We're bidding for a provincial health service's tender: a powered knee rehabilitation leg trainer for hospital wards. It bends and straightens one leg of a patient who can't yet do it alone, while they sit on the machine's own seat on the floor. Plan on 1,500 a year. It works on one leg weighing up to 15 kg, and takes the knee from straight to as much as 140 degrees. The patients are adults from 1.55 to 1.85 m tall. A full bend should take 45 seconds or less. The therapist also picks a foot angle, anywhere from 35 degrees toes up to 40 degrees toes down, and it has to stay there when a patient braces with 390 N. The seat carries 2,000 N.

The buyer checks every written figure on delivery, and their own technicians do the repairs, so they must be able to change the drive with hand tools. Sessions last about an hour, several times a day, indoors, and everything is wiped down between patients. The wards have 120 V sockets for the NEMA 5-15 plug, and we may draw 100 W. One person moves it, so 25 kg at most, and put away it gets 1.0 by 0.4 m of floor. The patient must be able to stop it at any moment. If a stiff leg resists, the machine has to give way, even when its controller has failed.

We're an ordinary small equipment maker: machining, welding, sheet and tube work, painting and assembly in house or nearby, with suppliers for castings, forgings, extrusions, mouldings, gears, foam, textiles, woodwork and electronics.

**Design reasoning**

## What a straight leg asks of the drive

The hard moment is lifting a 15 kg leg from straight, where thigh and calf lie almost in line and a push at the foot hardly raises the knee. That case sizes the drive. The other loads are 390 N on the foot support and 2,000 N on the seat. The seat board therefore lies flat on the floor, and the hinge carries none of the patient.

## An arm from the floor, not a carriage

A foot carriage on a floor rail is the obvious layout. With a 469 mm thigh frame and a 365 mm calf frame, hip to ankle shrinks from 829 to 301 mm over the stroke. The carriage needs 528 mm of open rail, and its screw must run at 12 mm/s to finish in 45 s. A motor at the knee puts its mass and its cable on the moving frame.

I choose a four-bar linkage: base, a 302 mm swing arm up to the ankle, calf frame and thigh frame. The arm turns 125 degrees for the whole range, so a short drive in the closed base does the work and no cable runs along a moving link.

The frame's hip pivots sit 49 mm above the floor, about 70 mm below a sitting patient's hip. Pivots level with the hip would bring frame and leg straight together, which is the linkage's dead centre. With low pivots the leg is straight while the frame is still bent by 12 degrees. The span there is only 4.5 mm short of dead centre, so two rubber buffers behind the thigh plate land on the hood. They screw out to suit each setting.

## Fitting 1.55 to 1.85 m

The calf frame lengthens by 180 mm with 13 positions, and the thigh frame has 8 positions over 105 mm. That isn't enough alone: arm and base together span 864 mm at most, while a tall patient's setting can make 483 + 485 = 968 mm of leg frame. The frame would never straighten. So the hip pivots slide out as well, by up to 180 mm. At 150 mm out the span available is 1,010 mm.

Every setting has a 15 mm pitch and is locked by two M6 screws through holes. Friction clamps would allow any length, but the controller works out the knee angle from the arm angle and needs the exact lengths, which are keyed in.

## Actuator, lever and shaft

A bought 24 V actuator with a self-locking worm needs no brake. Its 175 mm stroke over 125 degrees gives a 99 mm lever, since 2 × 99 × sin 62.3° = 175 mm.

At the straight end, moments about the ankle put 147 N × 270 / 76 = 520 N into the thigh frame. That acts 165 mm from the arm's hub: 86 N m, less 10 N m from the leg's own weight, leaves 76 N m. The rod passes 52 mm from the hub, so the leg alone asks about 1,450 N. With the moving frame and friction I estimate up to 2,100 N, to be measured. The actuator gives 2,500 N.

At mid-stroke a stalled actuator could put 2,500 N × 99 mm = 248 N m into the 20 mm cross shaft. The key then bears 24.8 kN / (39 × 2.5 mm²) = 254 MPa on an S355 hub. Shared equally, that is about 190 MPa in shear at each 15 mm square end, and the end nearer the lever takes more, so the shaft is quenched and tempered 42CrMo4. At the straight end the same stall drives about 900 N along the calf frame, which is the load for rails and ankle axle.

## Rails, tubes and foot clamp

The thigh bars are 25 mm square tube with 1.2 mm walls, sliding on 22 mm tube with 0.6 mm of play. At full length 60 mm still overlap. The calf rails are a 2 mm outer plate and a 5 mm inner bar that carries the tapped holes. A stall puts 450 N on each lock screw: 450 / (6 × 2) = 38 MPa in the plate.

A second motor for the foot would bring a cable onto the arm for an angle that is set once a session. Hand levers clamp two slotted quadrants instead, one on each side of the foot, 47 mm from the ankle axis. At 3.8 kN, two faces and a friction of 0.15 each clamp holds 54 N m, and each end of the foot's tube reaches its yield at 51. A push of 390 N, 40 mm above the axis, asks 16, but at the toe's edge, 173 mm up, it asks 67. That is too much for one side; with two, each takes 67 / 2 = 34 N m. The price is a second lever to tighten.

## Sheet and tube at 1,500 a year

That number doesn't carry dies for large castings or pressings, and the settings need long flat members anyway. Most of the structure is laser-cut sheet in five gauges from 1 to 5 mm, with sawn tube, welded and powder coated. Bearing seats are reamed after welding, because heat moves them. The hand unit's shells are injection moulded in ABS, since bosses, lips and key openings come straight out of the mould. The cradle is ABS sheet bent hot, and its liner is die-cut foam.

Bought parts include the actuator, 24 V supply, angle potentiometer, dry composite bushes, shoulder screws, buffers and clamp levers. The bushes need no oil near a patient.

## Giving way to a stiff leg

The controller reads motor current as leg stiffness and reverses at the chosen level. Separate comparators trip at 1.1 A, about 590 N at the rod, swap the reversing relays for 3 s and then stop the drive. While bending from near straight, that limit has to rise to 2.8 A, or the leg could not be lifted. Either nose button, the hand unit's Stop key or a cut lead drops all the relays.

Apart from its cord, mains stays inside the base, with a fuse in each pole and earth studs on pan, hood and cover. The hand unit's lead and the mains cord leave under the nose through a rubber guard.

## Building and repairing it

The chassis is wired and its drive run while it stands open. Then the hood goes on, followed by arm, thigh frame, calf frame, foot and seat. For service, eleven screws release the bottom cover with supply and main board on it, and service loops let it hang clear. The actuator comes out through that hatch, but its rear pin can only be reached once the hip slides are pulled.

## Check against the brief

- **Straight to 140 degrees:** the frame reaches 140, but the patient's leg does not. Because of the low hip pivots I estimate 128 degrees at 1.55 m and 119 at 1.85 m, where the leg also stops about 3 degrees short of straight. Missed. Linkage, lever and stroke must be laid out anew for both heights; 45 s at 5 mm/s allows up to 225 mm of stroke, but the base may grow longer.
- **1.55 to 1.85 m:** at average proportions (0.285 and 0.245 of height) sole to knee is 442 to 527 mm and knee to hip 380 to 453. The settings give 344 to 524 and 381 to 483, so long shanks and short thighs don't fit; the new linkage needs more travel for both, to be worked out. Up to about 26 mm of misfit remains at the hip; to be tested with people.
- **15 kg leg:** 2,100 N of 2,500 as drawn, but missed at 968 mm of leg frame. There, with the hips 150 mm out, the 76 mm shrinks to 64 and the leg alone asks 1,950 N, or 2,600 with the same frame and friction. The new linkage must ease that, or the actuator be stronger; to be tested.
- **45 s:** 175 / 5 = 35 s at rated speed; to be timed under load.
- **Foot angle:** met, 40 degrees up and 45 down. **390 N at the foot:** met on paper up to the toe's edge, 34 N m a side against 51 at the tube's yield. That takes both levers tight: with one left loose, the foot holds only up to about 130 mm above the ankle axis.
- **2,000 N on the seat:** met, 2,000 / (430 × 312) = 0.015 N/mm² on plywood that bears over 2, straight into the floor.
- **100 W:** about 75 W at 24 V, so near 90 W at the socket with an 85 % efficient supply; to be measured. **NEMA 5-15 plug:** met.
- **25 kg:** the pieces add up to just over 23 kg, 3 more than I aimed for. Open until the folding cover and the new linkage are in, with under 2 kg left for them; to be weighed.
- **1.0 × 0.4 m put away:** met with the hip slides pushed in, the seat folded and the leg frame half bent, 859 × 336 mm.
- **Stop at any moment, give way with a failed controller:** provided by separate circuits; to be tested. Protection is weakest near straight, where the limit is highest. The separate circuit must hold the limit to what lifting that patient's own leg asks at each angle, not a 15 kg one, and must be set for that leg without the controller; what then still reaches the knee has to be measured.
- **Drive changed with hand tools:** to be tried on the first machine, as the hip slides must be pulled out first and the room for a key at the rear pin is tight.
- **Hour-long sessions and wiping:** to be tested. The actuator's data give no duty or life for 3,600 / 70 = 51 full cycles an hour; its supplier must state both. Webbing straps dry slowly, so coated ones must replace them.
- **1,500 a year:** the processes suit it; not costed.

One more weak spot: the thigh plate's tabs pass the hood's sides with only 2.5 mm of room. That can shear a finger, so a wipeable folding cover must close the space between thigh frame and hood; its folded height has to be worked out. The swing arm's legs pass the hood's hump with 2 mm, and the cover must close that gap too.

The new linkage, the limit set for each leg, the folding cover and the coated straps are not in the model that follows. The first three hold up its release: limit and cover keep people from harm, and the buyer will measure the knee's range. The lift, the 45 s, the 25 kg, the put-away size and the stall loads on shaft, key, rails and ankle axle are checked here for the present linkage, and must be worked out again for the new one. A 225 mm stroke over the same 125 degrees would put 254 × 225 / 175 = 327 MPa on the lever hub at the key.

design.py (build123d, millimetres) builds the pieces and their assembly, and ends with product, the parts list, where each made piece names the folder of its shop programs. Its other words: bodies: what moves as one, the first standing still; joins: how the copies of a body hold; joints: a tree, each at 0 in the pose drawn; after: joints that move first; holds_by: the pair that keeps a setting, or hand, or load; stops: copies that meet at the end of a range; loops: pins that close a linkage; couples: gears, screws, belts and cables; cables: drawn only; order: each copy with the way it comes from, and how far; show: about six seconds of the product at work; comes_out: pulls right out; carries: the load of its use; yearly: how many are made in a year; spec: the ratings, loads, sizes and flows of such a product; drives: what moves each axis; tools: tool points with their payload. Part 1 of 4:

FILE: design.py
"""Electric knee, ankle and hip trainer.

Base, swing arm, calf frame and thigh frame are a four-bar linkage. A linear actuator under the hood turns the
swing arm through a lever, and so bends the leg from straight to as much as 140 degrees.
Shank and thigh are set to the leg's length, and the hip pivots slide out toward the seat to suit; each setting is locked by two screws.
The three settings are keyed in at the hand unit, so that the arm's angle tells the knee's. The foot's tilt is set by hand too.
x runs from the foot end to the seat, y across, z up.
"""
import math

from build123d import *


# ---------------------------------------------------------------- linkage: axes as (x, z)
HIP, KNEE, ANKLE, HUB = (6, 49), (-228, 455), (-592, 485), (-539, 188)
SEAT_AXIS, SEAT_FOLD = (45, 20.5), 97
# Between the links. The patient's hip lies 70 above the frame's, so the leg is straight while the frame is still bent.
# There the thigh frame lies on two buffers, which keep the linkage off its dead centre.
KNEE_STRAIGHT, KNEE_BENT = 12, 140
TOES_UP, TOES_DOWN = 40, 45  # from square to the calf link

# ---------------------------------------------------------------- fit to the leg: travel from the place as drawn, hole by hole
# The knee axis can be set 344 to 524 from the sole, and 381 to 483 from the hip axis, which slides out over the seat pad.
SETTING_PITCH = 15
SHANK_SETTINGS, THIGH_SETTINGS, HIP_SETTINGS = (range(low, high + 1, SETTING_PITCH) for low, high in ((0, 180), (-90, 15), (0, 180)))
LOCK_D, LOCK_PITCH, LOCK_HOLE, LOCK_L, LOCK_NUT_HOLE = 6, 1, 6.4, 10, 8  # the last takes the collar of a DIN 929 M6 weld nut
BAR, SLIDE, BAR_WALL = 25, 22, 1.2  # two drawn square tubes with no seam inside, one sliding in the other

# ---------------------------------------------------------------- sheet
SKIN, LIGHT, FRAME, HEAVY, PLATE = 1, 1.5, 2, 2.5, 5  # the five gauges

# ---------------------------------------------------------------- base
FLOOR_GAP = 5
DECK = FLOOR_GAP + LIGHT  # top of the floor pan
PAN_HALF, HOOD_GAP = 101.5, 0.5  # the gap takes both coats and the scatter of the bends
FLANGE_LINE = [(-112, 27, 20), (-102, HIP[1] - BAR / 2 + 0.2, 10)]  # the pan's flanges rise to the hip guides' corners
HOOD_INSIDE = PAN_HALF + HOOD_GAP
HOOD_HALF, HOOD_SLIDE = HOOD_INSIDE + SKIN, 4  # the hood comes down this far forward, and slides back over the nose fittings
REAR, NOSE, NOSE_TOP, NOSE_R, HOOD_TOP = -712, 23, 83, 20, 209
HOOD_LINE = [(-70, NOSE_TOP), (-378, 137), (-493, HOOD_TOP), (-620, HOOD_TOP), (REAR, 143)]  # creases, nose to rear
HOOD_SCREWS, HOOD_SCREW_Z = [-668 + 209 * k for k in range(4)], 16
TAIL, TAIL_HALF = -797, 48
HATCH, HATCH_HALF, HATCH_NOSE, HATCH_NOSE_HALF = (-700, -62), 53, -12, 30  # opens the base from below
COVER_LAP, COVER_SIDE_LAP, COVER_Z = 11, 20, FLOOR_GAP - SKIN
COVER_SCREWS = [(-690 + 145 * k, y) for y in (-66, 66) for k in range(5)] + [(HATCH_NOSE + 8, 0)]
LID_X, LID_SIZE, LID_SCREW_PITCH = -552, (112, 204), (68, 62)
HOOD_WINDOW = (50, 170)  # clears lever and sensor gear, and reaches their set screws
WINDOW_X = -550
VENT, VENT_PITCH, VENT_COUNT = (60, 4), 10, 15
FITTING_Y, BUTTON_Z, FUSE_Z, FITTING_HOLE, FITTING_WINDOW = (-63, -42), 54, 35, 12.2, 16
PANEL_X, PANEL_Y, PANEL_Z = NOSE - SKIN - 1, (-76, -29), (15, 65)  # the fittings stand in a panel on the chassis
CORD_Y, CORD_Z, CORD_WALL, CORD_SLOT = (-66, -50), 17, -36, 10  # hand unit lead, mains cord
CORD_HOLE, CORD_FLATS = 11.1, 10
GUARD_T, GUARD_HALF, GUARD_SLOT, GUARD_SKIRT = 3, 19, 6.6, 3.5  # rubber lining of the two cord slots
GUARD_BRIDGE, GUARD_H, GUARD_ARCH, GUARD_MOUTH = (NOSE - 3, NOSE + 5), 8, 4, 1.2  # it fills the hood's notch and arches over the cords
FEET = [(x, y) for x in (-685, -350, -5) for y in (-86, 86)] + [(TAIL + 20, 0)]
CLINCH_HOLE, STANDOFF_HOLE, STANDOFF_H = 5.4, 4.2, 10
CORD_EARTH, PAN_EARTH, HOOD_EARTH, COVER_EARTH = (-46, 42), (-24, 42), (-22, -8), (-688, -35)  # earth studs on bare metal
CLIPS = [(x, y) for x in (-180, -360) for y in (-75, 75)]  # harness clips
FRAME_Y, FRAME_REAR, FRAME_FLANGE = 57, -600, 24  # inner face of the two frame plates
FRAME_TABS, TAB_L, FRAME_SILL = (-570, -140), 20, 21  # the last is the lower edge of their windows
FRAME_FRONT, GROMMET_AT, GROMMET_HOLE = -61, (-436, 44), 25  # the leads cross below the actuator's swing
BEAM, BEAM_BACK = 25, 47  # cross beam, in line behind the actuator's rear pin
POST, POST_TOP, POST_Y = (30, 20), HIP[1] - BAR / 2, 88.5  # hip posts
GUIDE_REAR, GUIDE_MITRE = -101, 40  # hip guides, from the hip axis; the mitre lets the boss in
HIP_LOCK, HIP_LOCK_WINDOW = -31, 12  # from the hip axis; the screw's head passes the hood's side and the guide's outer wall
HIP_HEAD_D, HIP_HEAD_L, HIP_HEAD_HOLE = 10, 24, 10.5  # it passes the slide's outer wall too, and bears on the inner one
HIP_HEAD_EDGE, HIP_SEAT_EDGE, HIP_TIP_EDGE = 0.8, 0.2, 0.7
HIP_SOCKET, HIP_PILOT, DRILL_POINT = (4.05, 4), (4.2, 5), 140  # size and depth, for a 4 mm ISO 2936 key
TAIL_PIN, TAIL_PIN_EDGE = (4, 30), 7  # ISO 8752; it stops each hip slide at its guide
TIE, TIE_AT = 15, (PANEL_X - LIGHT - 7.5, 18)  # square tube between the hip posts
BOSS_D, BOSS_L, BOSS_FACE, BOSS_SEAT, BOSS_THREAD = 18, 24, 101.5, 93.7, 8  # takes a 10 x 40 ISO 7379 shoulder screw
PIVOT_D, PIVOT_BORE = 10, 12  # plain bushes
SHOULDER_D, BUSH_PLAY = PIVOT_D - 0.03, 0.02  # ISO 7379 shoulders are f9; a pressed ISO 3547 bush closes to this much over its size

# ---------------------------------------------------------------- drive
ACT_Y, ACT_PIN_Z, ACT_CLOSED, ACT_STROKE, ACT_FORK = -20, 50, 345, 175, 30
ACT_THRUST, ACT_SPEED = 2500, 5  # N, mm/s
ANCHOR_D, ANCHOR_THREAD, ANCHOR_COLLAR, ANCHOR_L, TONGUE, ANCHOR_SLEEVE = 20, 10, (16, 19), 77, 6, (16, 10.5, 29)
LEVER_R, LEVER_ANGLE = 99, 285
SHAFT_D, SHAFT_SQUARE, SHAFT_CORNERS, SHAFT_TIP, SHAFT_TAP, SHAFT_TAP_DEPTH = 20, 15, 19.6, 14, 8, 19
SHAFT_JOURNAL, SHAFT_HALF, SHAFT_SHOULDER = SHAFT_D - 0.03, HOOD_INSIDE - 1, 81  # f7; the shaft ends inside the hood
CRANK_HUB_D, CRANK_HUB_FLATS, WELD_GROOVE = 30, 26, 3
KEY_W, KEY_L, KEY_SEAT, KEY_WAY, KEY_Y, KEY_SCREW = 6, 45, 3.5, 2.8, -25.5, 5  # DIN 6885
SLEEVE_D, SLEEVE_BORE, SLEEVE_L, SLEEVE_Y, BUSH_EDGE = 30, 23, 15, 50.5, 1
LEVER_HUB_D, LEVER_HUB_WAIST, LEVER_HUB_FLAT, LEVER_HUB_Y = 32, 36, 14, (-48.7, 3)
MODULE, GEAR_TEETH, PINION_TEETH, GEAR_W, BACKLASH, GEAR_Y = 1, 38, 20, 5, 0.05, 66
GEAR_HUB, PINION_HUB = (32, 13, SHAFT_SQUARE, 3), (16, 11, 6.1, 3)  # diameter, whole length, bore, set screw
GEAR_SOCKET, GEAR_FLATS = (SHAFT_SQUARE + 0.05, SHAFT_D + 0.05), GEAR_Y - 0.4  # over two flats of the shaft, which begin here
SENSOR = (HUB[0], HUB[1] - MODULE * (GEAR_TEETH + PINION_TEETH) / 2)
SENSOR_RATIO = -GEAR_TEETH / PINION_TEETH
SUPPLY, SUPPLY_HOLES = (-610, 0), (105, 77)
BOARD, BOARD_SIZE, BOARD_CORNER, BOARD_HOLES, PCB = (-462, 6), (120, 90), 3, (110, 80), 1.6
SOCKETS = {"supply": (-53, 16), "motor": (53, 16), "hand unit": (-16, -38), "buttons": (10, -38), "sensor": (-32, 38)}  # on the main board

# ---------------------------------------------------------------- swing arm, about the hub
LEG_Y, CHEEK_Y, LEDGE_Z = 107.5, 80, 184  # outer faces, and the step between them
CRANK_R, CRANK_BACK, CRANK_KNEE, CRANK_TOP = 45, -52, 66, 95
CRANK_STUDS = [(CRANK_BACK - 22, 106), (CRANK_BACK + 22, 106)]
CHEEK_R, ARC_R, ARC_W, ARC_ENDS, PIN_ANGLE = 60, 47, 11.5, (-100, 130), -45
WEB_LINE = [(-94, LEDGE_Z - HEAVY), (-94, 85.5), (-173, 85.5)]
WEB_BOW, WEB_BOW_HALF = -156, 54  # between the legs it is bowed back, so that the toes of a 280 foot pass at any tilt
CHEEK_BOSS_L = 8
CAP_D, CAP_T, CAP_EDGE, CAP_RECESS, CAP_HOLE = 45, 4, 1, (24, 1.5), 8.5

# ---------------------------------------------------------------- thigh frame, about the hip
BAR_CORNER, BAR_Y, BAR_BEND_Z, BAR_BEND_R, COPE = 2 * BAR_WALL, 120, 311, 75, 5
BAR_MOUTH, THIGH_LOCK, THIGH_SLIDE_L = 105, 168, 180  # along the bar; the screw is on its underside
THIGH_PLATE_AT, THIGH_PLATE_W, THIGH_PLATE_FRONT, THIGH_TAB = 257, 54, 10, (74, 42)
STOP_Y, STOP_D = 92, 16  # two posts behind the thigh plate, over the hood's side walls
BUFFER_D, BUFFER_H, BUFFER_THREAD, BUFFER_STUD, BUFFER_SQUEEZE = 20, 10, 6, 18, 0.4  # squeezed as by the rated leg
BUFFER_NUT = 3.2  # each buffer is screwed out to suit the setting, by 10 at most, and locked by this thin nut

# ---------------------------------------------------------------- calf frame; the rails are drawn level, about the knee
RAIL_SLOPE, RAIL_Y, RAIL_TOP, RAIL_LIP, RAIL_END = 8, 101, 14, 12, -230
RAIL_SCREW = -199  # locks the shank's length
RAIL_STUDS, RAIL_SLOT = [(x, -8) for x in (-222, -201)], 8.4  # flush studs guide each ankle rail in its slot
RAIL_SPACER, RAIL_SPACER_EDGE = (8, 6.2, PLATE + 0.4), 0.2
RAIL_TIP, RAIL_LOW, RAIL_SCOOP = -10, -30, 12.5  # the ankle rail runs on inside the knee rail, up to the boss's weld
RAIL_TICK = (1.5, 2)  # notches in its top edge, read at the knee rail's end
ANKLE_RAIL_Y, ANKLE_RAIL_R, JOGGLE = 81.5, 26, (72, 120)
BRACKET_X, BRACKET_L, BRACKET_Z = -346, 64, 376
BRACKET_LAP = 4  # on the inside of the ankle rails
SADDLE_X, SADDLE_W, SADDLE_H, SADDLE_NOSE, RIB_HALF = (-372, -245), 30, 15, 10, 54
CRADLE_SCREWS, CRADLE_LIFT, CRADLE_POST = (-355, -300), 2, 7.1  # the ribs lift the cradle, so that the straps pass under it
AXLE_D, AXLE_THREAD, AXLE_THREAD_L = PIVOT_D - 0.02, 8, 10  # f7
THRUST_WASHER = (18, 10.2, 1)  # keeps each ankle rail off the cheek that turns beside it
SPACER_D, SPACER_FLANGE, CLAMP_HOLE, CLAMP_SLOT = 10, (18, 3), 6.5, 7  # the foot clamps, one on each side
WEBBING, STRAP_W, STRAP_TAIL, RING_WIRE, RING_PITCH = 1.5, 28, 25, 3, 14
CRADLE_X, CRADLE_HALF, CRADLE_R, CRADLE_H, CRADLE_T, CRADLE_CORNER = (-395, -215), 76, 60, 92, 4, 28
CRADLE_Z = BRACKET_Z + HEAVY + SADDLE_H + CRADLE_LIFT
SHIN_STRAPS, STRAP_EXIT = (-323, -277), 66
LINER_T, COVER_T, PAD_T = 8, 2, 4
SHIN_X, SHIN_R, SHIN_Z, SHIN_ARC, SHIN_SKIRT = (-350, -182), 52, 66, 60, 15  # centre above the cradle's underside; degrees a side
SHIN_VENTS, SHIN_VENT_ANGLE, COVER_VENT_W = ((-300, 16), (-208, 32)), 19, 7

# ---------------------------------------------------------------- foot, about the ankle
SOLE_X, SOLE_HALF, TOE, TOE_R, SOLE_LINER = 9, 52, 173, 40, 10
HEEL_START, HEEL_R, HEEL_ANGLE, HEEL_END = -36, 45, 85, 34
RIM_W, RIM_TOE_W, RIM_HOLES = 24, 20, [56 + 26 * k for k in range(3)]  # narrow round the toe, for a finger's room over the hood
FOOT_TUBE_D, FOOT_TUBE_WALL, FOOT_TUBE_HALF = 14, 1.8, 70.5
INSTEP_AT, INSTEP_TILT, INSTEP_R, INSTEP_HALF, INSTEP_L, INSTEP_ARC = (44, 74), 10, 38, 47, 88, 68
FOOT_STRAPS = (20.5, -20.5)  # along the instep cover

# ---------------------------------------------------------------- seat
PAD_X, PAD_SIZE, PAD_CORNER, PAD_EDGE, PAD_RIM, PAD_DRAFT = 75, (454, 336, 35), 18, 7, 12, 2
SEAT_BOARD_T, SEAT_BOARD_CORNER, SEAT_BOARD_HOLE, SEAT_BOARD_SINK = 6.5, 10, 5.5, 11.2
KNUCKLE, KNUCKLE_CORNER, KNUCKLE_HALF, BLOCK_Y, BLOCK_BAR = 18, 3, 76, 88, (20, 30)
LEAF_EAR, LEAF_ARM, LEAF_END, LEAF_ARMS = 56.5, 42, 160, (-14, 77)  # both arms lie beyond the cords
LEAF_SCREWS = [(x, y) for x in (108, 144) for y in LEAF_ARMS]
BLOCK_IN, BLOCK_OUT = BLOCK_Y - BLOCK_BAR[0] / 2, BLOCK_Y + BLOCK_BAR[0] / 2
SHOULDER_L, SPRING_WASHER_T, SPRING_STACK = 40, 2, 4.7  # the far screw draws the hinge bar onto a friction washer
HINGE_SEATS = {-1: BLOCK_OUT + 1 - SHOULDER_L, 1: BLOCK_OUT + SPRING_WASHER_T + SPRING_STACK - SHOULDER_L}

# ---------------------------------------------------------------- hand unit, about the middle of its underside
REMOTE_AT, REMOTE_SIZE, REMOTE_R, REMOTE_SPLIT, REMOTE_WALL = (-243, -270), (170, 74, 34), 30, 16, 2.4
REMOTE_EDGE, REMOTE_DRAFT, REMOTE_LIP = 8, 2, 1.5
KEYS, KEY_D = [26 * k for k in range(-2, 3)], 8  # keys and lead lie in the case's split
KEY_H, START_H = 4.4, 2.5  # Start ends just inside the case, so that no knock presses it
LENS_X, LENS_SIZE, LENS_T, LENS_RECESS, DISPLAY_OPENING = -16, (114, 50), 1.5, 0.8, (57, 30)
REMOTE_BOSSES = [(x, y) for x in (-62, 62) for y in (-16, 16)]
REMOTE_BOARD, REMOTE_BOARD_CORNER, REMOTE_BOARD_Z, LEAD_HOLE = (144, 61), 16, 12, 7.2
REMOTE_SOCKETS = {"lead": (62, 0), "display": (LENS_X + 29, 0)}
RIBBON_LOOP = (49, 10)  # the display's ribbon is folded under it, and reaches the board with the two shells side by side
KEY_RIBS = [(a + b) / 2 for a, b in zip(KEYS, KEYS[1:])]  # they back the keypad's web
KEYPAD_WEB, KEYPAD_Y = (116, 11, 1.2), REMOTE_WALL + 0.25 - REMOTE_SIZE[1] / 2
PLUG_AT, PLUG_ANGLE = (300, -218), -12

LOW = (Align.CENTER, Align.CENTER, Align.MIN)
HIGH = (Align.CENTER, Align.CENTER, Align.MAX)
UP, DOWN, FORE, AFT, FAR, NEAR = (0, 0, 1), (0, 0, -1), (1, 0, 0), (-1, 0, 0), (0, 1, 0), (0, -1, 0)
SIDES = (-1, 1)


# ================================================================ plane geometry
def polar(r, angle, about=(0, 0)):
    return about[0] + r * math.cos(math.radians(angle)), about[1] + r * math.sin(math.radians(angle))


def slanted(angle):
    x, z = polar(1, angle)
    return x, 0, z


def minus(a, b):
    return a[0] - b[0], a[1] - b[1]


def heading(a, b):
    return math.degrees(math.atan2(b[1] - a[1], b[0] - a[0]))


def turned(p, angle, about=(0, 0)):
    return polar(math.dist(p, about), heading(about, p) + angle, about)


def corner_turn(a, b, c):
    return (heading(b, c) - heading(a, b) + 180) % 360 - 180


def joined(arcs):
    """The face inside a chain of arcs (start, middle, end) and the lines between them; a sharp corner has no middle."""
    edges = []
    for (start, middle, end), following in zip(arcs, arcs[1:] + arcs[:1]):
        if middle:
            edges.append(Edge.make_three_point_arc(start, middle, end))
        if math.dist(end, following[0]) > 1e-6:
            edges.append(Edge.make_line(end, following[0]))
    face = Face(Wire(edges))
    return face if face.normal_at().Z > 0 else -face


def outline(*corners):
    """A polygon with rounded corners: (x, y) or (x, y, radius)."""
    arcs = []
    for k, (x, y, *r) in enumerate(corners):
        before, after = corners[k - 1][:2], corners[(k + 1) % len(corners)][:2]
        if not r or not r[0]:
            arcs.append(((x, y), None, (x, y)))
            continue
        turn, way = corner_turn(before, (x, y), after), heading(before, (x, y))
        back, side = r[0] * math.tan(math.radians(abs(turn) / 2)), math.copysign(90, turn)
        start = polar(-back, way, (x, y))
        centre = polar(r[0], way + side, start)
        arcs.append((start, polar(r[0], way - side + turn / 2, centre), polar(back, way + turn, (x, y))))
    return joined(arcs)


def belt(*circles):
    """The outline that runs anticlockwise round circles (x, y, r): a negative r is a hollow, 0 a sharp corner."""
    ways = [heading(a[:2], b[:2]) - math.degrees(math.asin((b[2] - a[2]) / math.dist(a[:2], b[:2])))
            for a, b in zip(circles, circles[1:] + circles[:1])]
    arcs = []
    for k, (x, y, r) in enumerate(circles):
        turn = (ways[k] - ways[k - 1]) % 360 if r > 0 else -((ways[k - 1] - ways[k]) % 360)
        start, middle, end = (polar(r, ways[k - 1] - 90 + turn * f, (x, y)) for f in (0, 0.5, 1))
        arcs.append((start, middle if r else None, end))
    return joined(arcs)


def faces_of_sheet(points, t, r):
    """Corners of both faces of a bent sheet. The points (x, y) or (x, y, inside radius) follow one face; the metal is on their left."""
    near, far = [], []
    for k, p in enumerate(points):
        inner = 0 < k < len(points) - 1
        way = heading(points[k - 1][:2], p[:2]) if k else heading(p[:2], points[1][:2])
        turn = corner_turn(points[k - 1][:2], p[:2], points[k + 1][:2]) if inner else 0
        inside = p[2] if len(p) > 2 else r
        near.append((*p[:2], inner * (inside + t * (turn > 0))))
        far.append((*polar(t / math.cos(math.radians(turn / 2)), way + turn / 2 + 90, p[:2]), inner * (inside + t * (turn < 0))))
    return near, far


def bent(points, t, r=None):
    """Section of a bent sheet; the inside radius is one thickness unless given."""
    near, far = faces_of_sheet(points, t, r or t)
    return outline(*near, *far[::-1])


def band(start, way, steps, t):
    """Section of a band along its middle line: a number runs straight, (radius, degrees) turns left."""
    left, right, at = [], [], start
    for step in (0, *steps, 0):
        r, turn = step if isinstance(step, tuple) else (0, 0)
        side = math.copysign(1, turn)
        at = at if turn else polar(step, way, at)
        centre = polar(r, way + 90 * side, at)
        for arcs, off in ((left, t / 2), (right, -t / 2)):
            a, m, b = (polar(r - off * side, way - 90 * side + turn * f, centre) for f in (0, 0.5, 1))
            if turn or step == 0:
                arcs.append((a, m if turn else None, b))
        at, way = polar(r, way - 90 * side + turn, centre), way + turn
    return joined(left + [arc[::-1] for arc in right[::-1]])


def arc_slot(centre, r, first, last, width):
    """A curved slot with round ends, anticlockwise from one angle to another."""
    ends = [polar(r, a, centre) for a in (first, last)]
    side = lambda radius, a, b: tuple(polar(radius, f, centre) for f in (a, (a + b) / 2, b))
    cap = lambda p, a: tuple(polar(width / 2, a + f, p) for f in (0, 90, 180))
    return joined([side(r + width / 2, first, last), cap(ends[1], last), side(r - width / 2, last, first), cap(ends[0], first + 180)])


def gear_outline(teeth):
    """20 degree involute teeth, one centred on +x."""
    pitch = MODULE * teeth / 2
    base, root, tip = pitch * math.cos(math.radians(20)), pitch - 1.25 * MODULE, pitch + MODULE
    involute = lambda r: math.degrees(math.tan(a := math.acos(min(base / r, 1))) - a)
    half = lambda r: math.degrees((math.pi * MODULE - 2 * BACKLASH) / (4 * pitch)) + involute(pitch) - involute(r)
    radii, arcs = (max(base, root), (max(base, root) + tip) / 2, tip), []
    for at in (360 * k / teeth for k in range(teeth)):
        feet = [polar(root, at + s * half(root)) for s in SIDES]
        arcs += [(feet[0], None, feet[0]), tuple(polar(r, at - half(r)) for r in radii),
                 tuple(polar(r, at + half(r)) for r in radii[::-1]), (feet[1], None, feet[1])]
    return joined(arcs)


def side_plane(y):
    """A sketch plane at y, seen from the near side: it extrudes toward -y."""
    return Plane.XZ.offset(-y)


def thickness_edges(part, t):
    return part.edges().filter_by(GeomType.LINE).filter_by(lambda e: abs(e.length - t) < 1e-4)


# ================================================================ the linkage, worked out
THIGH, CALF, ARM, GROUND = math.dist(HIP, KNEE), math.dist(KNEE, ANKLE), math.dist(HUB, ANKLE), math.dist(HUB, HIP)
KNEE_DRAWN = corner_turn(HIP, KNEE, ANKLE)


def linkage(knee):
    """Turn of swing arm, thigh and calf from the pose as drawn, anticlockwise, at that knee angle."""
    span = math.sqrt(THIGH**2 + CALF**2 + 2 * THIGH * CALF * math.cos(math.radians(knee)))
    angle = lambda a, b, c: math.degrees(math.acos((a * a + b * b - c * c) / (2 * a * b)))
    arm = heading(HUB, HIP) + angle(GROUND, ARM, span)
    thigh = heading(HIP, polar(ARM, arm, HUB)) - angle(THIGH, span, CALF) - heading(HIP, KNEE)
    return arm - heading(HUB, ANKLE), thigh, thigh + knee - KNEE_DRAWN


STRAIGHT, BENT = linkage(KNEE_STRAIGHT), linkage(KNEE_BENT)
HIP_HIGHEST = min(linkage(knee)[1] for knee in range(KNEE_STRAIGHT, KNEE_BENT))
LEVER_TIP = polar(LEVER_R, LEVER_ANGLE, HUB)
TIP_STRAIGHT = turned(LEVER_TIP, STRAIGHT[0], HUB)
ACT_PIN = (TIP_STRAIGHT[0] + math.sqrt(ACT_CLOSED**2 - (TIP_STRAIGHT[1] - ACT_PIN_Z) ** 2), ACT_PIN_Z)
ACT_OUT = math.dist(ACT_PIN, LEVER_TIP) - ACT_CLOSED
ACT_WAY = polar(1, heading(ACT_PIN, LEVER_TIP))
PINION_PHASE = 270  # its set screw and the spindle's flat point straight away from the gear's screw
SENSOR_TURNS = [SENSOR_RATIO * STRAIGHT[0], SENSOR_RATIO * BENT[0]]
SENSOR_LUGS = round(PINION_PHASE + sum(SENSOR_TURNS) / 2)  # the flat passes the lugs at mid-range, so that 237 of the track's 300 degrees are used evenly
ACT_SWINGS = [corner_turn(LEVER_TIP, ACT_PIN, turned(LEVER_TIP, linkage(knee)[0], HUB)) % 360 - 180 for knee in range(KNEE_STRAIGHT, KNEE_BENT + 1)]
THRUST = heading(ACT_PIN, TIP_STRAIGHT)  # the actuator's line when it works hardest
SLIDE_PLAY = (BAR - SLIDE) / 2 - BAR_WALL
GUIDE_Y = POST_Y + SLIDE_PLAY  # the screw draws each hip slide against its guide's inner wall
BEAM_AT, BEAM_HALF = polar(-BEAM_BACK, THRUST, ACT_PIN), GUIDE_Y - BAR / 2
GUIDE_FRONT = (BAR / 2 - BAR_WALL) * math.tan(math.radians(GUIDE_MITRE)) - BOSS_D / 2  # its outer wall meets the boss
HIP_LOCK_AT = (HIP[0] + HIP_LOCK, HIP[1])
HIP_SEAT_Y, HIP_PILOT_POINT = POST_Y - SLIDE / 2 + BAR_WALL, HIP_PILOT[0] / 2 / math.tan(math.radians(DRILL_POINT / 2))
TAIL_PIN_X = GUIDE_REAR - HIP_SETTINGS[-1] - TAIL_PIN[0] / 2
HIP_SLIDE_X = (TAIL_PIN_X - TAIL_PIN_EDGE, NOSE - LIGHT - HIP[0])
BAR_ANGLE = heading(HIP, (KNEE[0], BAR_BEND_Z))
THIGH_PLATE_MIDDLE = polar(THIGH_PLATE_FRONT, BAR_ANGLE - 90, polar(THIGH_PLATE_AT, BAR_ANGLE, HIP))
STOP_ROOT, HOOD_SLOPE = polar(FRAME, BAR_ANGLE + 90, THIGH_PLATE_MIDDLE), heading(*HOOD_LINE[:2])
STOP_WAY = HOOD_SLOPE + 90 - STRAIGHT[1]  # square to the hood when the leg is straight
STOP_MITRE = STOP_WAY - BAR_ANGLE - 90
STOP_L = round(turned(minus(turned(STOP_ROOT, STRAIGHT[1], HIP), HOOD_LINE[0]), 90 - HOOD_SLOPE)[0] + BUFFER_SQUEEZE - BUFFER_H - BUFFER_NUT, 1)
FOOT_SQUARE = heading(KNEE, ANKLE) - 180
FOOT_TILTS = [FOOT_SQUARE - TOES_UP, FOOT_SQUARE + TOES_DOWN]
RAIL_PIVOT = turned(minus(ANKLE, KNEE), RAIL_SLOPE)  # the ankle axis on the level rails
RAIL_LOCK, RAIL_INSIDE = (RAIL_SCREW, RAIL_PIVOT[1]), RAIL_Y - FRAME - PLATE
CLAMP_PIN = polar(ARC_R, PIN_ANGLE, ANKLE)
LID_SCREWS = [(LID_X + s * LID_SCREW_PITCH[0] / 2, (k - 1.5) * LID_SCREW_PITCH[1]) for s in SIDES for k in range(4)]
SUPPLY_SCREWS = [(SUPPLY[0] + a * SUPPLY_HOLES[0] / 2, SUPPLY[1] + b * SUPPLY_HOLES[1] / 2) for a in SIDES for b in SIDES]
BOARD_SCREWS = [(BOARD[0] + a * BOARD_HOLES[0] / 2, BOARD[1] + b * BOARD_HOLES[1] / 2) for a in SIDES for b in SIDES]
FITTINGS = [(y, z) for y in FITTING_Y for z in (BUTTON_Z, FUSE_Z)]
CLIP_SCREWS = [(x, y + math.copysign(13, y)) for x, y in CLIPS]
BLOCK_BACK, BLOCK_LEAN = HIP[0] + POST[0] / 2 - SEAT_AXIS[0], SEAT_FOLD - 90
AXLE_HALF = ANKLE_RAIL_Y + PLATE + 0.2


# ================================================================ base
def hatch_outline(lap, side_lap, nose_lap):
    half = [(HATCH[0] - lap, HATCH_HALF + side_lap, 6), (HATCH[1] + lap, HATCH_HALF + side_lap, 6),
            (HATCH[1] + lap, HATCH_NOSE_HALF + lap, 6), (HATCH_NOSE + nose_lap, HATCH_NOSE_HALF + lap, 6)]
    return outline(*[(x, s * y, r) for s in SIDES for x, y, r in half[::-s]])


def cord_slots(width, reach):
    """Where the two cords dip to the floor."""
    with BuildSketch() as slots:
        with Locations(*[(NOSE, y) for y in CORD_Y]):
            SlotCenterToCenter(2 * reach, width)
    return slots.sketch


def make_floor_pan():
    """Tray with a tail that steadies it, a hatch, and two horns under the seat hinge."""
    flat, horn, horn_end = PAN_HALF - 2 * LIGHT - 1, BLOCK_IN - 0.5, SEAT_AXIS[0] + KNUCKLE / 2 + 1
    rear, front, top = REAR + 2 + HOOD_SLIDE, NOSE - 2, FLANGE_LINE[1][1]
    with BuildPart() as pan:
        with BuildSketch(Plane.YZ.offset(rear)):
            add(bent([(-PAN_HALF, top), (-PAN_HALF, FLOOR_GAP), (PAN_HALF, FLOOR_GAP), (PAN_HALF, top)], LIGHT))
        extrude(amount=front - rear)
        with BuildSketch(Plane.XZ):
            add(outline((rear, 0), (front, 0), (front, top, 4), *FLANGE_LINE[::-1], (rear, FLANGE_LINE[0][1], 4)))
            with Locations(*[(x, HOOD_SCREW_Z) for x in HOOD_SCREWS]):
                Circle(CLINCH_HOLE / 2, mode=Mode.SUBTRACT)
        extrude(amount=PAN_HALF, both=True, mode=Mode.INTERSECT)
        with BuildSketch(Plane.XY.offset(FLOOR_GAP)):
            half = [(TAIL, TAIL_HALF, 16), (REAR - 4, flat, 6), (horn_end, flat, 1), (horn_end, horn, 1), (NOSE, horn, 2)]
            add(outline(*[(x, s * y, r) for s in SIDES for x, y, r in half[::-s]]))
        extrude(amount=LIGHT)
        with BuildSketch(Plane.XY.offset(FLOOR_GAP)):
            add(hatch_outline(0, 0, 0))
            add(cord_slots(CORD_SLOT, NOSE - CORD_WALL - 18))
            with Locations(*[(x, s * (FRAME_Y + FRAME / 2)) for x in FRAME_TABS for s in SIDES]):
                Rectangle(TAB_L + 0.4, FRAME + 0.3)
            for places, d in ((COVER_SCREWS, CLINCH_HOLE), ([CORD_EARTH, PAN_EARTH, *CLIP_SCREWS], 4)):
                with Locations(*places):
                    Circle(d / 2)
        extrude(amount=LIGHT, mode=Mode.SUBTRACT)
    return pan.part


def make_bottom_cover():
    """Comes off with supply and main board on it, and lets the actuator out."""
    with BuildPart() as cover:
        with BuildSketch():
            add(hatch_outline(COVER_LAP, COVER_SIDE_LAP, COVER_LAP + 5))
            with Locations((-330, 0)):
                with GridLocations(0, VENT_PITCH, 1, 9):
                    SlotOverall(*VENT, mode=Mode.SUBTRACT)  # air inlet
            for places, d in ((COVER_SCREWS, 4.5), (SUPPLY_SCREWS, 3.4), (BOARD_SCREWS, STANDOFF_HOLE), ([COVER_EARTH], 4)):
                with Locations(*places):
                    Circle(d / 2, mode=Mode.SUBTRACT)
        extrude(amount=SKIN)
    return cover.part


def make_cord_guard():
    """A bushing for both cords: it lines their slots in the pan, and passes them under the hood's edge through two bell-mouthed arches."""
    (back, front), reach, middle = GUARD_BRIDGE, NOSE - CORD_WALL - 18, sum(CORD_Y) / 2
    with BuildPart() as bridge:
        with BuildSketch(Plane.YZ.offset(back)):
            with Locations((middle, 0)):
                Rectangle(2 * GUARD_HALF, GUARD_H, align=(Align.CENTER, Align.MIN))
            with Locations(*[(y, 0) for y in CORD_Y]):
                SlotOverall(2 * GUARD_ARCH, GUARD_SLOT, rotation=90, mode=Mode.SUBTRACT)
        extrude(amount=front - back)
        mouths = bridge.edges().filter_by(Plane.YZ).filter_by(lambda e: 0 < e.center().Z < GUARD_H and abs(e.center().Y - middle) < GUARD_HALF - 1)
        fillet(mouths, GUARD_MOUTH)
    with BuildPart() as guard:
        with BuildSketch():
            with Locations((NOSE, middle)):
                RectangleRounded(reach + 10, 2 * GUARD_HALF, 3, align=(Align.MAX, Align.CENTER))
            add(cord_slots(GUARD_SLOT, reach), mode=Mode.SUBTRACT)
        extrude(amount=GUARD_T)
        with BuildSketch():
            add(cord_slots(CORD_SLOT - 0.2, reach))
            add(cord_slots(GUARD_SLOT, reach), mode=Mode.SUBTRACT)
            split(bisect_by=Plane.YZ.offset(front - GUARD_MOUTH), keep=Keep.BOTTOM)
        extrude(amount=-GUARD_SKIRT)
        add(bridge.part)
    return guard.part


def make_frame_plate_far():
    """Carries one shaft bearing and takes the actuator's thrust."""
    with BuildPart() as plate:
        with BuildSketch(side_plane(FRAME_Y + FRAME)):
            add(belt((FRAME_REAR + 2 * FRAME, DECK, 0), (FRAME_FRONT, DECK, 0), (FRAME_FRONT - 8, 63, 8), (-370, 168, -40), (*HUB, 19.5),
                     (FRAME_REAR + 12, 142, 8), (FRAME_REAR + 2 * FRAME, 130, 0)))
            with Locations(*[(x, DECK) for x in FRAME_TABS]):
                Rectangle(TAB_L, 2 * LIGHT - 0.4)
            add(outline((-578, FRAME_SILL, 10), (-460, FRAME_SILL, 10), (-460, 110, 10), (-505, 130, 30), (-578, 116, 10)), mode=Mode.SUBTRACT)
            add(outline((-412, FRAME_SILL, 10), (-160, FRAME_SILL, 8), (-160, 46, 8), (-412, 88, 10)), mode=Mode.SUBTRACT)
            with Locations(BEAM_AT):
                RectangleRounded(BEAM + 0.2, BEAM + 0.2, 2 * FRAME, rotation=THRUST, mode=Mode.SUBTRACT)
            # the sensor's hole is wide, so that its gears can be set in mesh; the small hole takes its tab, and clocks it
            for place, d in ((HUB, SLEEVE_D + 0.2), (ACT_PIN, 21), (GROMMET_AT, GROMMET_HOLE), (SENSOR, 7.8), (polar(7.8, SENSOR_LUGS - 90, SENSOR), 3)):
                with Locations(place):
                    Circle(d / 2, mode=Mode.SUBTRACT)
        extrude(amount=FRAME)
        with BuildSketch(Plane.XY.offset(DECK)):
            add(bent([(FRAME_REAR, FRAME_Y + FRAME_FLANGE), (FRAME_REAR, FRAME_Y), (FRAME_REAR + 8, FRAME_Y)], FRAME))
        extrude(amount=120)
    return plate.part


def make_frame_plate_near():
    with BuildPart() as plate:
        add(mirror(make_frame_plate_far(), Plane.XZ, mode=Mode.PRIVATE))
    return plate.part


def turned_ring(outside, bore, length, edge=0.5):
    """A sleeve along z from 0, its edges broken."""
    with BuildPart() as ring:
        Cylinder(outside / 2, length, align=LOW)
        Cylinder(bore / 2, length, align=LOW, mode=Mode.SUBTRACT)
        if edge:
            chamfer(ring.edges().filter_by(GeomType.CIRCLE), edge)
    return ring.part


def make_bearing_sleeve():
    return turned_ring(SLEEVE_D, SLEEVE_BORE, SLEEVE_L, BUSH_EDGE)


def box_tube(w, h, wall, length):
    with BuildPart() as tube:
        with BuildSketch():
            RectangleRounded(w, h, 2 * wall)
            RectangleRounded(w - 2 * wall, h - 2 * wall, wall, mode=Mode.SUBTRACT)
        extrude(amount=length)
    return tube.part


def make_cross_beam():
    """From hip guide to hip guide through both frame plates, along z."""
    with BuildPart() as beam:
        add(box_tube(BEAM, BEAM, FRAME, 2 * BEAM_HALF))
        with Locations(Location((0, 0, BEAM_HALF + ACT_Y), (0, 90, 0))):
            Cylinder(ANCHOR_SLEEVE[0] / 2, BEAM, mode=Mode.SUBTRACT)
    return beam.part


def make_hip_tie():
    return box_tube(TIE, TIE, LIGHT, 2 * POST_Y - POST[1])


def make_anchor_sleeve():
    return turned_ring(ANCHOR_SLEEVE[0] - 0.1, *ANCHOR_SLEEVE[1:])


def make_actuator_anchor():
    """A tongue for the 6.2 slot in the actuator's rear eye, on a thread; about the pin.

    Its two nuts set the straight end of the range, at which the actuator is closed. The eye is reamed H7 and greased.
    """
    with BuildPart() as anchor:
        with Locations((0, 0, ANCHOR_D / 2)):
            Cylinder(ANCHOR_D / 2, ANCHOR_D / 2 + ANCHOR_COLLAR[1], align=HIGH)
        Cylinder(ANCHOR_THREAD / 2, ANCHOR_L, align=HIGH)
        chamfer([anchor.edges().sort_by(Axis.Z)[k] for k in (0, -1)], 1)
        with Locations(*[(0, s * (TONGUE + ANCHOR_D) / 2, -ANCHOR_COLLAR[0]) for s in SIDES]):
            Box(ANCHOR_D, ANCHOR_D, 2 * ANCHOR_D, align=LOW, mode=Mode.SUBTRACT)
        Cylinder(PIVOT_D / 2, TONGUE, rotation=(90, 0, 0), mode=Mode.SUBTRACT)
    return anchor.part


def make_hip_post():
    return box_tube(*POST, FRAME, POST_TOP - DECK)


def sliding_tube(size, start, end, z=0.0):
    """A length of either square tube, along x."""
    with BuildPart() as tube:
        with BuildSketch(Plane.YZ.offset(start)):
            with Locations((0, z)):
                RectangleRounded(size, size, BAR_CORNER)
                RectangleRounded(size - 2 * BAR_WALL, size - 2 * BAR_WALL, BAR_CORNER - BAR_WALL, mode=Mode.SUBTRACT)
        extrude(amount=end - start)
    return tube.part


def make_hip_guide():
    """About the hip axis, its outer wall toward +y. It lies on the hip post and the pan's flange, against the cross beam's end."""
    with BuildPart() as guide:
        add(sliding_tube(BAR, GUIDE_REAR, GUIDE_FRONT + BAR))
        split(bisect_by=Plane(origin=(GUIDE_FRONT, 0, 0), z_dir=polar(-1, GUIDE_MITRE)))
        for d, way in ((HIP_LOCK_WINDOW, -1), (LOCK_NUT_HOLE, 1)):
            with BuildSketch(Plane.XZ):
                with Locations((HIP_LOCK, 0)):
                    Circle(d / 2)
            extrude(amount=way * BAR, mode=Mode.SUBTRACT)
    return guide.part


def make_hip_slide():
    """About the hip axis, its outer wall toward +y. It carries the pivot boss out of the hood's nose, and the holes that show tell how far."""
    with BuildPart() as slide:
        add(sliding_tube(SLIDE, *HIP_SLIDE_X))
        with BuildSketch(Plane.XZ):
            Circle(BOSS_D / 2)
        extrude(amount=SLIDE, both=True, mode=Mode.SUBTRACT)
        for d, way in ((HIP_HEAD_HOLE, -1), (LOCK_HOLE, 1)):
            with BuildSketch(Plane.XZ):
                with Locations(*[(HIP_LOCK - out, 0) for out in HIP_SETTINGS]):
                    Circle(d / 2)
            extrude(amount=way * SLIDE, mode=Mode.SUBTRACT)
        with Locations((TAIL_PIN_X, 0)):
            Cylinder(TAIL_PIN[0] / 2, SLIDE, mode=Mode.SUBTRACT)
    return slide.part


def make_hip_screw():
    """Its long head reaches through the hip slide and clamps the inner wall alone, so that the tube is not squeezed. It bears at z = 0."""
    with BuildPart() as screw:
        Cylinder(HIP_HEAD_D / 2, HIP_HEAD_L, align=LOW)
        chamfer(screw.edges().sort_by(Axis.Z)[-1], HIP_HEAD_EDGE)
        chamfer(screw.edges().sort_by(Axis.Z)[0], HIP_SEAT_EDGE)
        Cylinder(LOCK_D / 2, LOCK_L, align=HIGH)
        chamfer(screw.edges().sort_by(Axis.Z)[0], HIP_TIP_EDGE)
        with Locations((0, 0, HIP_HEAD_L - HIP_PILOT[1])):
            Cylinder(HIP_PILOT[0] / 2, HIP_PILOT[1], align=LOW, mode=Mode.SUBTRACT)
            Cone(0, HIP_PILOT[0] / 2, HIP_PILOT_POINT, align=HIGH, mode=Mode.SUBTRACT)
        add(hexagon(HIP_SOCKET[0], HIP_HEAD_L - HIP_SOCKET[1], HIP_HEAD_L), mode=Mode.SUBTRACT)
    return screw.part


def make_slide_cap():
    """Closes the hip slide flush with the hood's nose."""
    with BuildPart() as cap:
        with BuildSketch():
            RectangleRounded(SLIDE, SLIDE, BAR_CORNER)
        extrude(amount=LIGHT)
    return cap.part


def make_pivot_boss():
    """Hip and knee: the shoulder of the screw is guided in the counterbore and seats on its floor. The face is at z = 0."""
    with BuildPart() as boss:
        Cylinder(BOSS_D / 2 - 0.05, BOSS_L, align=HIGH)
        Cylinder(PIVOT_D / 2, BOSS_FACE - BOSS_SEAT, align=HIGH, mode=Mode.SUBTRACT)
        chamfer(boss.edges().filter_by(GeomType.CIRCLE).filter_by(lambda e: e.radius > PIVOT_D / 2 + 1 or e.center().Z > -0.1), 0.5)
        Cylinder(BOSS_THREAD / 2, BOSS_L, align=HIGH, mode=Mode.SUBTRACT)
    return boss.part

def make_cord_bracket():
    """Holds the strain reliefs of both cords."""
    with BuildPart() as bracket:
        with BuildSketch(Plane.XZ):
            add(bent([(-18, 0), (0, 0), (0, CORD_Z - DECK + 11)], LIGHT))
        extrude(amount=19, both=True)
        fillet(thickness_edges(bracket, LIGHT), 3)
        with BuildSketch(Plane.YZ):
            with Locations(*[(s * (CORD_Y[1] - CORD_Y[0]) / 2, CORD_Z - DECK) for s in SIDES]):
                Circle(CORD_HOLE / 2)
            with Locations((0, CORD_Z - DECK)):
                Rectangle(40, CORD_FLATS, mode=Mode.INTERSECT)
        extrude(amount=-LIGHT, mode=Mode.SUBTRACT)
    return bracket.part


def make_fitting_panel():
    """On the hip tie. It carries buttons and fuse holders behind the hood's nose, so that all is wired before the hood goes on."""
    with BuildPart() as panel:
        with BuildSketch(Plane.YZ.offset(PANEL_X)):
            with Locations((PANEL_Y[0], PANEL_Z[0])):
                RectangleRounded(PANEL_Y[1] - PANEL_Y[0], PANEL_Z[1] - PANEL_Z[0], 3, align=(Align.MIN, Align.MIN))
            with Locations(*FITTINGS):
                Circle(FITTING_HOLE / 2, mode=Mode.SUBTRACT)
        extrude(amount=-LIGHT)
    return panel.part


def block_front(z):
    return (KNUCKLE / 2 - z * math.sin(math.radians(BLOCK_LEAN))) / math.cos(math.radians(BLOCK_LEAN))


def make_hinge_block():
    """Outer knuckle, about the hinge axis. It stands out from the hip post, and the folded leaf lies on its sloping end."""
    low = DECK - SEAT_AXIS[1]
    high = low + BLOCK_BAR[1]
    with BuildPart() as block:
        with BuildSketch(Plane.XZ):
            add(outline((BLOCK_BACK, low), (block_front(low), low), (block_front(high), high), (BLOCK_BACK, high)))
            Circle(PIVOT_D / 2 + 0.1, mode=Mode.SUBTRACT)
        extrude(amount=BLOCK_BAR[0] / 2, both=True)
        fillet(block.edges().filter_by(Axis.X), 1)
    return block.part


HOOD_SECTION = [(NOSE, DECK), (NOSE, NOSE_TOP, NOSE_R - SKIN), *HOOD_LINE, (REAR, DECK)]


def make_hood_top():
    """One strip from the nose over the hump to the rear wall."""
    with BuildPart() as top:
        with BuildSketch(Plane.XZ):
            add(bent(HOOD_SECTION, SKIN, 1.5))
        extrude(amount=HOOD_INSIDE, both=True)
        with BuildSketch(Plane.XY.offset(HOOD_TOP)):
            with Locations((WINDOW_X, 0)):
                RectangleRounded(*HOOD_WINDOW, 6)
            with Locations(*LID_SCREWS):
                Circle(CLINCH_HOLE / 2)
        extrude(amount=-SKIN, mode=Mode.SUBTRACT)
        with BuildSketch(Plane.YZ.offset(NOSE)):
            with Locations(*FITTINGS):
                Circle(FITTING_WINDOW / 2)
            with Locations(*[(s * HOOD_INSIDE, DECK) for s in SIDES]):
                Rectangle(2 * (HOOD_INSIDE - BLOCK_IN + 3), 2 * (HIP[1] + SLIDE / 2 + 1 - DECK))  # the hinge blocks, their welds and the hip slides pass here
            with Locations((sum(CORD_Y) / 2, DECK)):
                Rectangle(2 * GUARD_HALF + 1, 2 * GUARD_H + 0.6)  # and the cord guard here
        extrude(amount=-SKIN, mode=Mode.SUBTRACT)
        with BuildSketch(Plane.YZ.offset(REAR)):
            with Locations((0, 92)):
                with GridLocations(VENT_PITCH, 0, VENT_COUNT, 1):
                    SlotOverall(*VENT, rotation=90)  # air outlet
        extrude(amount=SKIN, mode=Mode.SUBTRACT)
    return top.part


def make_hood_side():
    with BuildPart() as side:
        with BuildSketch(Plane.XZ):
            add(outline((NOSE, FLOOR_GAP, 1), *faces_of_sheet(HOOD_SECTION, SKIN, 1.5)[0][1:-1], (REAR, FLOOR_GAP, 1)))
            for places, d in (([(x, HOOD_SCREW_Z) for x in HOOD_SCREWS], 4.5), ([HUB], CRANK_HUB_D + 3.5), ([HIP_LOCK_AT], HIP_LOCK_WINDOW)):
                with Locations(*places):
                    Circle(d / 2, mode=Mode.SUBTRACT)
            SlotCenterPoint((NOSE, HIP[1]), HIP, PIVOT_D + 3, mode=Mode.SUBTRACT)  # lets the hip's pivot screw out
        extrude(amount=SKIN / 2, both=True)
    return side.part


def make_lid():
    with BuildPart() as lid:
        with BuildSketch():
            RectangleRounded(*LID_SIZE, 4)
            with GridLocations(*LID_SCREW_PITCH, 2, 4):
                Circle(2.25, mode=Mode.SUBTRACT)
        extrude(amount=SKIN)
    return lid.part


# ================================================================ drive
def make_cross_shaft():
    """Along z, the far end down. Its square ends drive the cranks, and two flats run on under the sensor gear; the key lies in a closed seat."""
    with BuildPart() as shaft:
        Cylinder(SHAFT_JOURNAL / 2, 2 * SHAFT_SHOULDER)
        chamfer(shaft.edges().filter_by(GeomType.CIRCLE), (SHAFT_JOURNAL - SHAFT_CORNERS) / 2)
        with BuildSketch():
            Rectangle(SHAFT_SQUARE, SHAFT_SQUARE)
            Circle(SHAFT_CORNERS / 2, mode=Mode.INTERSECT)
        extrude(amount=SHAFT_HALF, both=True)
        with BuildSketch(Plane.XZ):
            add(outline((0, -SHAFT_HALF), (SHAFT_TIP / 2, -SHAFT_HALF), (SHAFT_TIP / 2 + SHAFT_HALF, 0), (SHAFT_TIP / 2, SHAFT_HALF), (0, SHAFT_HALF)))
        revolve(mode=Mode.INTERSECT)  # leads the squares into the crank hubs
        with Locations(*[(0, s * (SHAFT_SQUARE + SHAFT_D) / 2, -GEAR_FLATS) for s in SIDES]):
            Box(SHAFT_D, SHAFT_D, SHAFT_HALF, align=HIGH, mode=Mode.SUBTRACT)
        with BuildSketch(Plane.XZ.offset(KEY_SEAT - SHAFT_D / 2)):
            with Locations((0, -KEY_Y)):
                SlotOverall(KEY_L + 0.2, KEY_W, rotation=90)
        extrude(amount=-KEY_SEAT, mode=Mode.SUBTRACT)
        for s in SIDES:
            with Locations(Plane(origin=(0, 0, s * SHAFT_HALF), z_dir=(0, 0, s))):
                Cylinder(SHAFT_TAP / 2, SHAFT_TAP_DEPTH, align=HIGH, mode=Mode.SUBTRACT)
                Cylinder(3.4, SHAFT_TAP_DEPTH + 4, align=HIGH, mode=Mode.SUBTRACT)
    return shaft.part


LEVER_HUB_L, LEVER_HUB_MIDDLE = LEVER_HUB_Y[1] - LEVER_HUB_Y[0], ACT_Y - LEVER_HUB_Y[0]


def make_lever_hub():
    """Along z; keyway and set screw lie toward +x. The waist spaces the lever plates, and the flat clocks them."""
    with BuildPart() as hub:
        add(turned_ring(LEVER_HUB_D, SHAFT_D, LEVER_HUB_L))
        with Locations((0, 0, LEVER_HUB_MIDDLE)):
            Cylinder(LEVER_HUB_WAIST / 2, ACT_FORK)
            Cylinder(SHAFT_D / 2, ACT_FORK, mode=Mode.SUBTRACT)
        split(bisect_by=Plane.YZ.offset(-LEVER_HUB_FLAT))
        Box(SHAFT_D / 2 + KEY_WAY, KEY_W + 0.03, LEVER_HUB_L, align=(Align.MIN, Align.CENTER, Align.MIN), mode=Mode.SUBTRACT)
        with Locations(Location((0, 0, LEVER_HUB_MIDDLE), (0, 90, 0))):
            Cylinder(KEY_SCREW / 2, LEVER_HUB_WAIST, align=LOW, mode=Mode.SUBTRACT)
    return hub.part


def make_lever_plate():
    """The pin's hole is reamed H7 through both plates."""
    with BuildSketch() as seat:
        Circle(LEVER_HUB_D / 2 + 0.1)
        with Locations(polar(LEVER_HUB_FLAT + 0.1 + LEVER_HUB_D / 2, 270 - LEVER_ANGLE)):
            Rectangle(LEVER_HUB_D, LEVER_HUB_D, rotation=270 - LEVER_ANGLE, mode=Mode.SUBTRACT)
    with BuildPart() as plate:
        with BuildSketch():
            add(belt((0, 0, 20), (LEVER_R, 0, 12)))
            add(seat.sketch, mode=Mode.SUBTRACT)
            with Locations((LEVER_R, 0)):
                Circle(PIVOT_D / 2, mode=Mode.SUBTRACT)
        extrude(amount=PLATE / 2, both=True)
    return plate.part


def sensor_wheel(teeth, d, length, bore, screw, phase=0):
    """Teeth from z = 0, the first at that angle; then the hub, with a set screw toward +x."""
    with BuildPart() as wheel:
        with BuildSketch():
            add(gear_outline(teeth), rotation=phase)
        extrude(amount=GEAR_W)
        Cylinder(d / 2, length, align=LOW)
        Cylinder(bore / 2, length, align=LOW, mode=Mode.SUBTRACT)
        with Locations(Location((0, 0, (GEAR_W + length) / 2), (0, 90, 0))):
            Cylinder(screw / 2, d, align=LOW, mode=Mode.SUBTRACT)
    return wheel.part


def make_sensor_gear():
    """The shaft's flats drive it; its set screw only holds it endwise."""
    with BuildPart() as wheel:
        add(sensor_wheel(GEAR_TEETH, *GEAR_HUB))
        Box(*GEAR_SOCKET, GEAR_HUB[1], align=LOW, mode=Mode.SUBTRACT)
    return wheel.part


def make_sensor_pinion():
    """A gap lies opposite its set screw, and takes the tooth that lies opposite the gear's."""
    return sensor_wheel(PINION_TEETH, *PINION_HUB, 180 / PINION_TEETH)


# ================================================================ swing arm, about the hub
ARM_PIVOT, CRANK_SQUARE, CRANK_HUB_L = minus(ANKLE, HUB), SHAFT_SQUARE + 0.06, LEG_Y + PLATE - SHAFT_SHOULDER


def crank_corners(r):
    """The comma: round the hub, back to a knee, then straight up. Returns its front and rear circles."""
    half = (heading((0, 0), (CRANK_BACK, CRANK_KNEE)) + 90) / 2
    grow = 1 / math.sin(math.radians(half))
    front, rear = polar((r + 50) * grow, half - 90, (CRANK_BACK, CRANK_KNEE)), polar((r - 40) * grow, half + 90, (CRANK_BACK, CRANK_KNEE))
    return (*front, -50), (*rear, 40)


def make_crank():
    """Its studs are shot through a template that locates in the hub's square."""
    front, rear = crank_corners(CRANK_R)
    with BuildSketch() as seat:
        Circle(CRANK_HUB_D / 2 + 0.1)
        Rectangle(CRANK_HUB_FLATS + 0.2, 2 * CRANK_HUB_D, mode=Mode.INTERSECT)
    with BuildPart() as crank:
        with BuildSketch(Plane.XZ):
            add(belt((0, 0, CRANK_R), front, (CRANK_BACK, CRANK_TOP, CRANK_R), rear))
            add(seat.sketch, mode=Mode.SUBTRACT)
        extrude(amount=PLATE / 2, both=True)
    return crank.part


def make_crank_hub():
    """Reaches from the crank through the arm's leg and the hood onto the shaft's square. Two flats clock the crank and seat it."""
    with BuildPart() as hub:
        add(turned_ring(CRANK_HUB_D, SHAFT_SQUARE, CRANK_HUB_L))
        with Locations((0, 0, CRANK_HUB_L)):
            Cone(CRANK_HUB_D / 2 - WELD_GROOVE + CRANK_HUB_L, CRANK_HUB_D / 2 - WELD_GROOVE, CRANK_HUB_L, align=HIGH, mode=Mode.INTERSECT)  # filled by the weld
        Box(CRANK_SQUARE, CRANK_SQUARE, CRANK_HUB_L, align=LOW, mode=Mode.SUBTRACT)
        with Locations(*[(s * (CRANK_HUB_FLATS + CRANK_HUB_D) / 2, 0, CRANK_HUB_L) for s in SIDES]):
            Box(CRANK_HUB_D, CRANK_HUB_D, PLATE, align=HIGH, mode=Mode.SUBTRACT)
    return hub.part


def make_hub_cap():
    """Draws the crank onto the shaft's square."""
    with BuildPart() as cap:
        Cylinder(CAP_D / 2, CAP_T, align=LOW)
        chamfer(cap.edges().sort_by(Axis.Z)[-1], CAP_EDGE)
        with Locations((0, 0, CAP_T)):
            CounterBoreHole(CAP_HOLE / 2, CAP_RECESS[0] / 2, CAP_RECESS[1])
    return cap.part


def make_arm_cheek_far():
    """A leg beside the hood, a step inward, and a cheek round the ankle. A foot clamp passes through the curved slot."""
    r, x, z = CRANK_R - 1, *ARM_PIVOT
    front, rear = crank_corners(r)
    low, high = LEDGE_Z - 8, LEDGE_Z + 6
    with BuildPart() as cheek:
        with BuildSketch(Plane.YZ):
            add(bent([(LEG_Y, -r - 1), (LEG_Y, LEDGE_Z), (CHEEK_Y, LEDGE_Z), (CHEEK_Y, z + CHEEK_R + 1)], HEAVY))
        extrude(amount=130, both=True)
        with BuildSketch(Plane.XZ):
            add(belt((0, 0, r), front, (CRANK_BACK + r + 5, high, -5), (x + CHEEK_R - 12, high + 24, 12), (x, z, CHEEK_R),
                     (x - CHEEK_R + 10, low, 10), (CRANK_BACK - r - 20, low - 40, -20), rear))
            add(arc_slot(ARM_PIVOT, ARC_R, *ARC_ENDS, ARC_W), mode=Mode.SUBTRACT)
            for places, d in (([(0, 0)], CRANK_HUB_D + 0.4), (CRANK_STUDS, 8.5), ([ARM_PIVOT], BOSS_D + 0.2)):
                with Locations(*places):
                    Circle(d / 2, mode=Mode.SUBTRACT)
        extrude(amount=-LEG_Y - 1, mode=Mode.INTERSECT)
    return cheek.part


def make_arm_cheek_near():
    with BuildPart() as cheek:
        add(mirror(make_arm_cheek_far(), Plane.XZ, mode=Mode.PRIVATE))
    return cheek.part


def make_arm_web():
    """Ties the legs together from their rear edges, in a bow behind the toes; its two horns prop the steps."""
    half, ((front, top), _, (back, _)) = LEG_Y - HEAVY, WEB_LINE
    with BuildPart() as web:
        with BuildSketch(Plane.XZ):
            add(bent(WEB_LINE, HEAVY))
        extrude(amount=half, both=True)
        with BuildSketch():
            side = [(back, WEB_BOW_HALF + 12, 16), (front - 16, half, 12), (0, half, 0), (0, CHEEK_Y, 0), (front - 12, CHEEK_Y, 10), (WEB_BOW, WEB_BOW_HALF, 8)]
            add(outline(*[(x, s * y, r) for s in SIDES for x, y, r in side[::-s]]))
        extrude(amount=top, mode=Mode.INTERSECT)
        for y, r in ((half, 2 * HEAVY), (CHEEK_Y, HEAVY)):
            fillet(thickness_edges(web, HEAVY).group_by(Axis.Z)[-1].filter_by(lambda e: abs(abs(e.center().Y) - y) < 0.1), r)
    return web.part


def make_cheek_boss():
    return turned_ring(BOSS_D, PIVOT_BORE, CHEEK_BOSS_L, BUSH_EDGE)


# ================================================================ thigh frame, about the hip
def make_thigh_bar():
    """Square tube with one bend, coped to the knee's drum. It slides on the thigh slide, and the hole that the screw is in tells how far."""
    knee, corner = minus(KNEE, HIP), (KNEE[0] - HIP[0], BAR_BEND_Z - HIP[1])
    start = polar(BAR_MOUTH, BAR_ANGLE)
    with BuildPart() as bar:
        with BuildLine(Plane.XZ) as path:
            FilletPolyline(start, corner, (knee[0], knee[1] - COPE), radius=BAR_BEND_R)
        with BuildSketch(Plane(origin=(start[0], 0, start[1]), x_dir=FAR, z_dir=(start[0], 0, start[1]))):
            RectangleRounded(BAR, BAR, BAR_CORNER)
            RectangleRounded(BAR - 2 * BAR_WALL, BAR - 2 * BAR_WALL, BAR_CORNER - BAR_WALL, mode=Mode.SUBTRACT)
        sweep(path=path.line)
        with BuildSketch(Plane.XZ):
            with Locations(knee):
                Circle(BAR / 2)
        extrude(amount=BAR, both=True, mode=Mode.SUBTRACT)
        with BuildSketch(Plane(origin=(0, 0, 0), x_dir=slanted(BAR_ANGLE), z_dir=slanted(BAR_ANGLE + 90))):
            with Locations(*[(THIGH_LOCK - out, 0) for out in THIGH_SETTINGS]):
                Circle(LOCK_HOLE / 2)
        extrude(amount=BAR, mode=Mode.SUBTRACT)
    return bar.part


def make_thigh_slide():
    """Along x from the hip's drum, to which it is coped. The screw draws it against the thigh bar's lower wall, at -z."""
    with BuildPart() as slide:
        add(sliding_tube(SLIDE, COPE, THIGH_SLIDE_L, -SLIDE_PLAY))
        Cylinder(BAR / 2, BAR, rotation=(90, 0, 0), mode=Mode.SUBTRACT)
        with Locations((THIGH_LOCK, 0)):
            Cylinder(LOCK_NUT_HOLE / 2, BAR, align=HIGH, mode=Mode.SUBTRACT)
    return slide.part


def make_pivot_drum():
    return turned_ring(BAR, PIVOT_BORE, BAR, BUSH_EDGE)


def make_thigh_plate():
    """The thigh lies on z = 0; x runs along the bars."""
    half, (long, deep) = BAR_Y - BAR / 2, THIGH_TAB
    with BuildPart() as plate:
        with BuildSketch(Plane.YZ):
            add(bent([(half, -deep), (half, 0), (-half, 0), (-half, -deep)], FRAME))
        extrude(amount=long / 2, both=True)
        with BuildSketch(Plane.XZ):
            add(outline(*[(s * x, z, r) for s in SIDES for x, z, r in
                          [(THIGH_PLATE_W / 2, 1, 0), (THIGH_PLATE_W / 2, -7, 2), (long / 2, -12, 8), (long / 2, -deep, 10)][::-s]]))
        extrude(amount=half, both=True, mode=Mode.INTERSECT)
    return plate.part


def make_stop_post():
    """Along z. Its mitred end is welded to the thigh plate, so that the buffer lands flat on the hood."""
    with BuildPart() as post:
        with Locations((0, 0, STOP_L)):
            Cylinder(STOP_D / 2, STOP_L + STOP_D, align=HIGH)
            Cylinder(BUFFER_THREAD / 2, STOP_L + STOP_D, align=HIGH, mode=Mode.SUBTRACT)
        split(bisect_by=Plane.XY.rotated((0, STOP_MITRE, 0)))
    return post.part
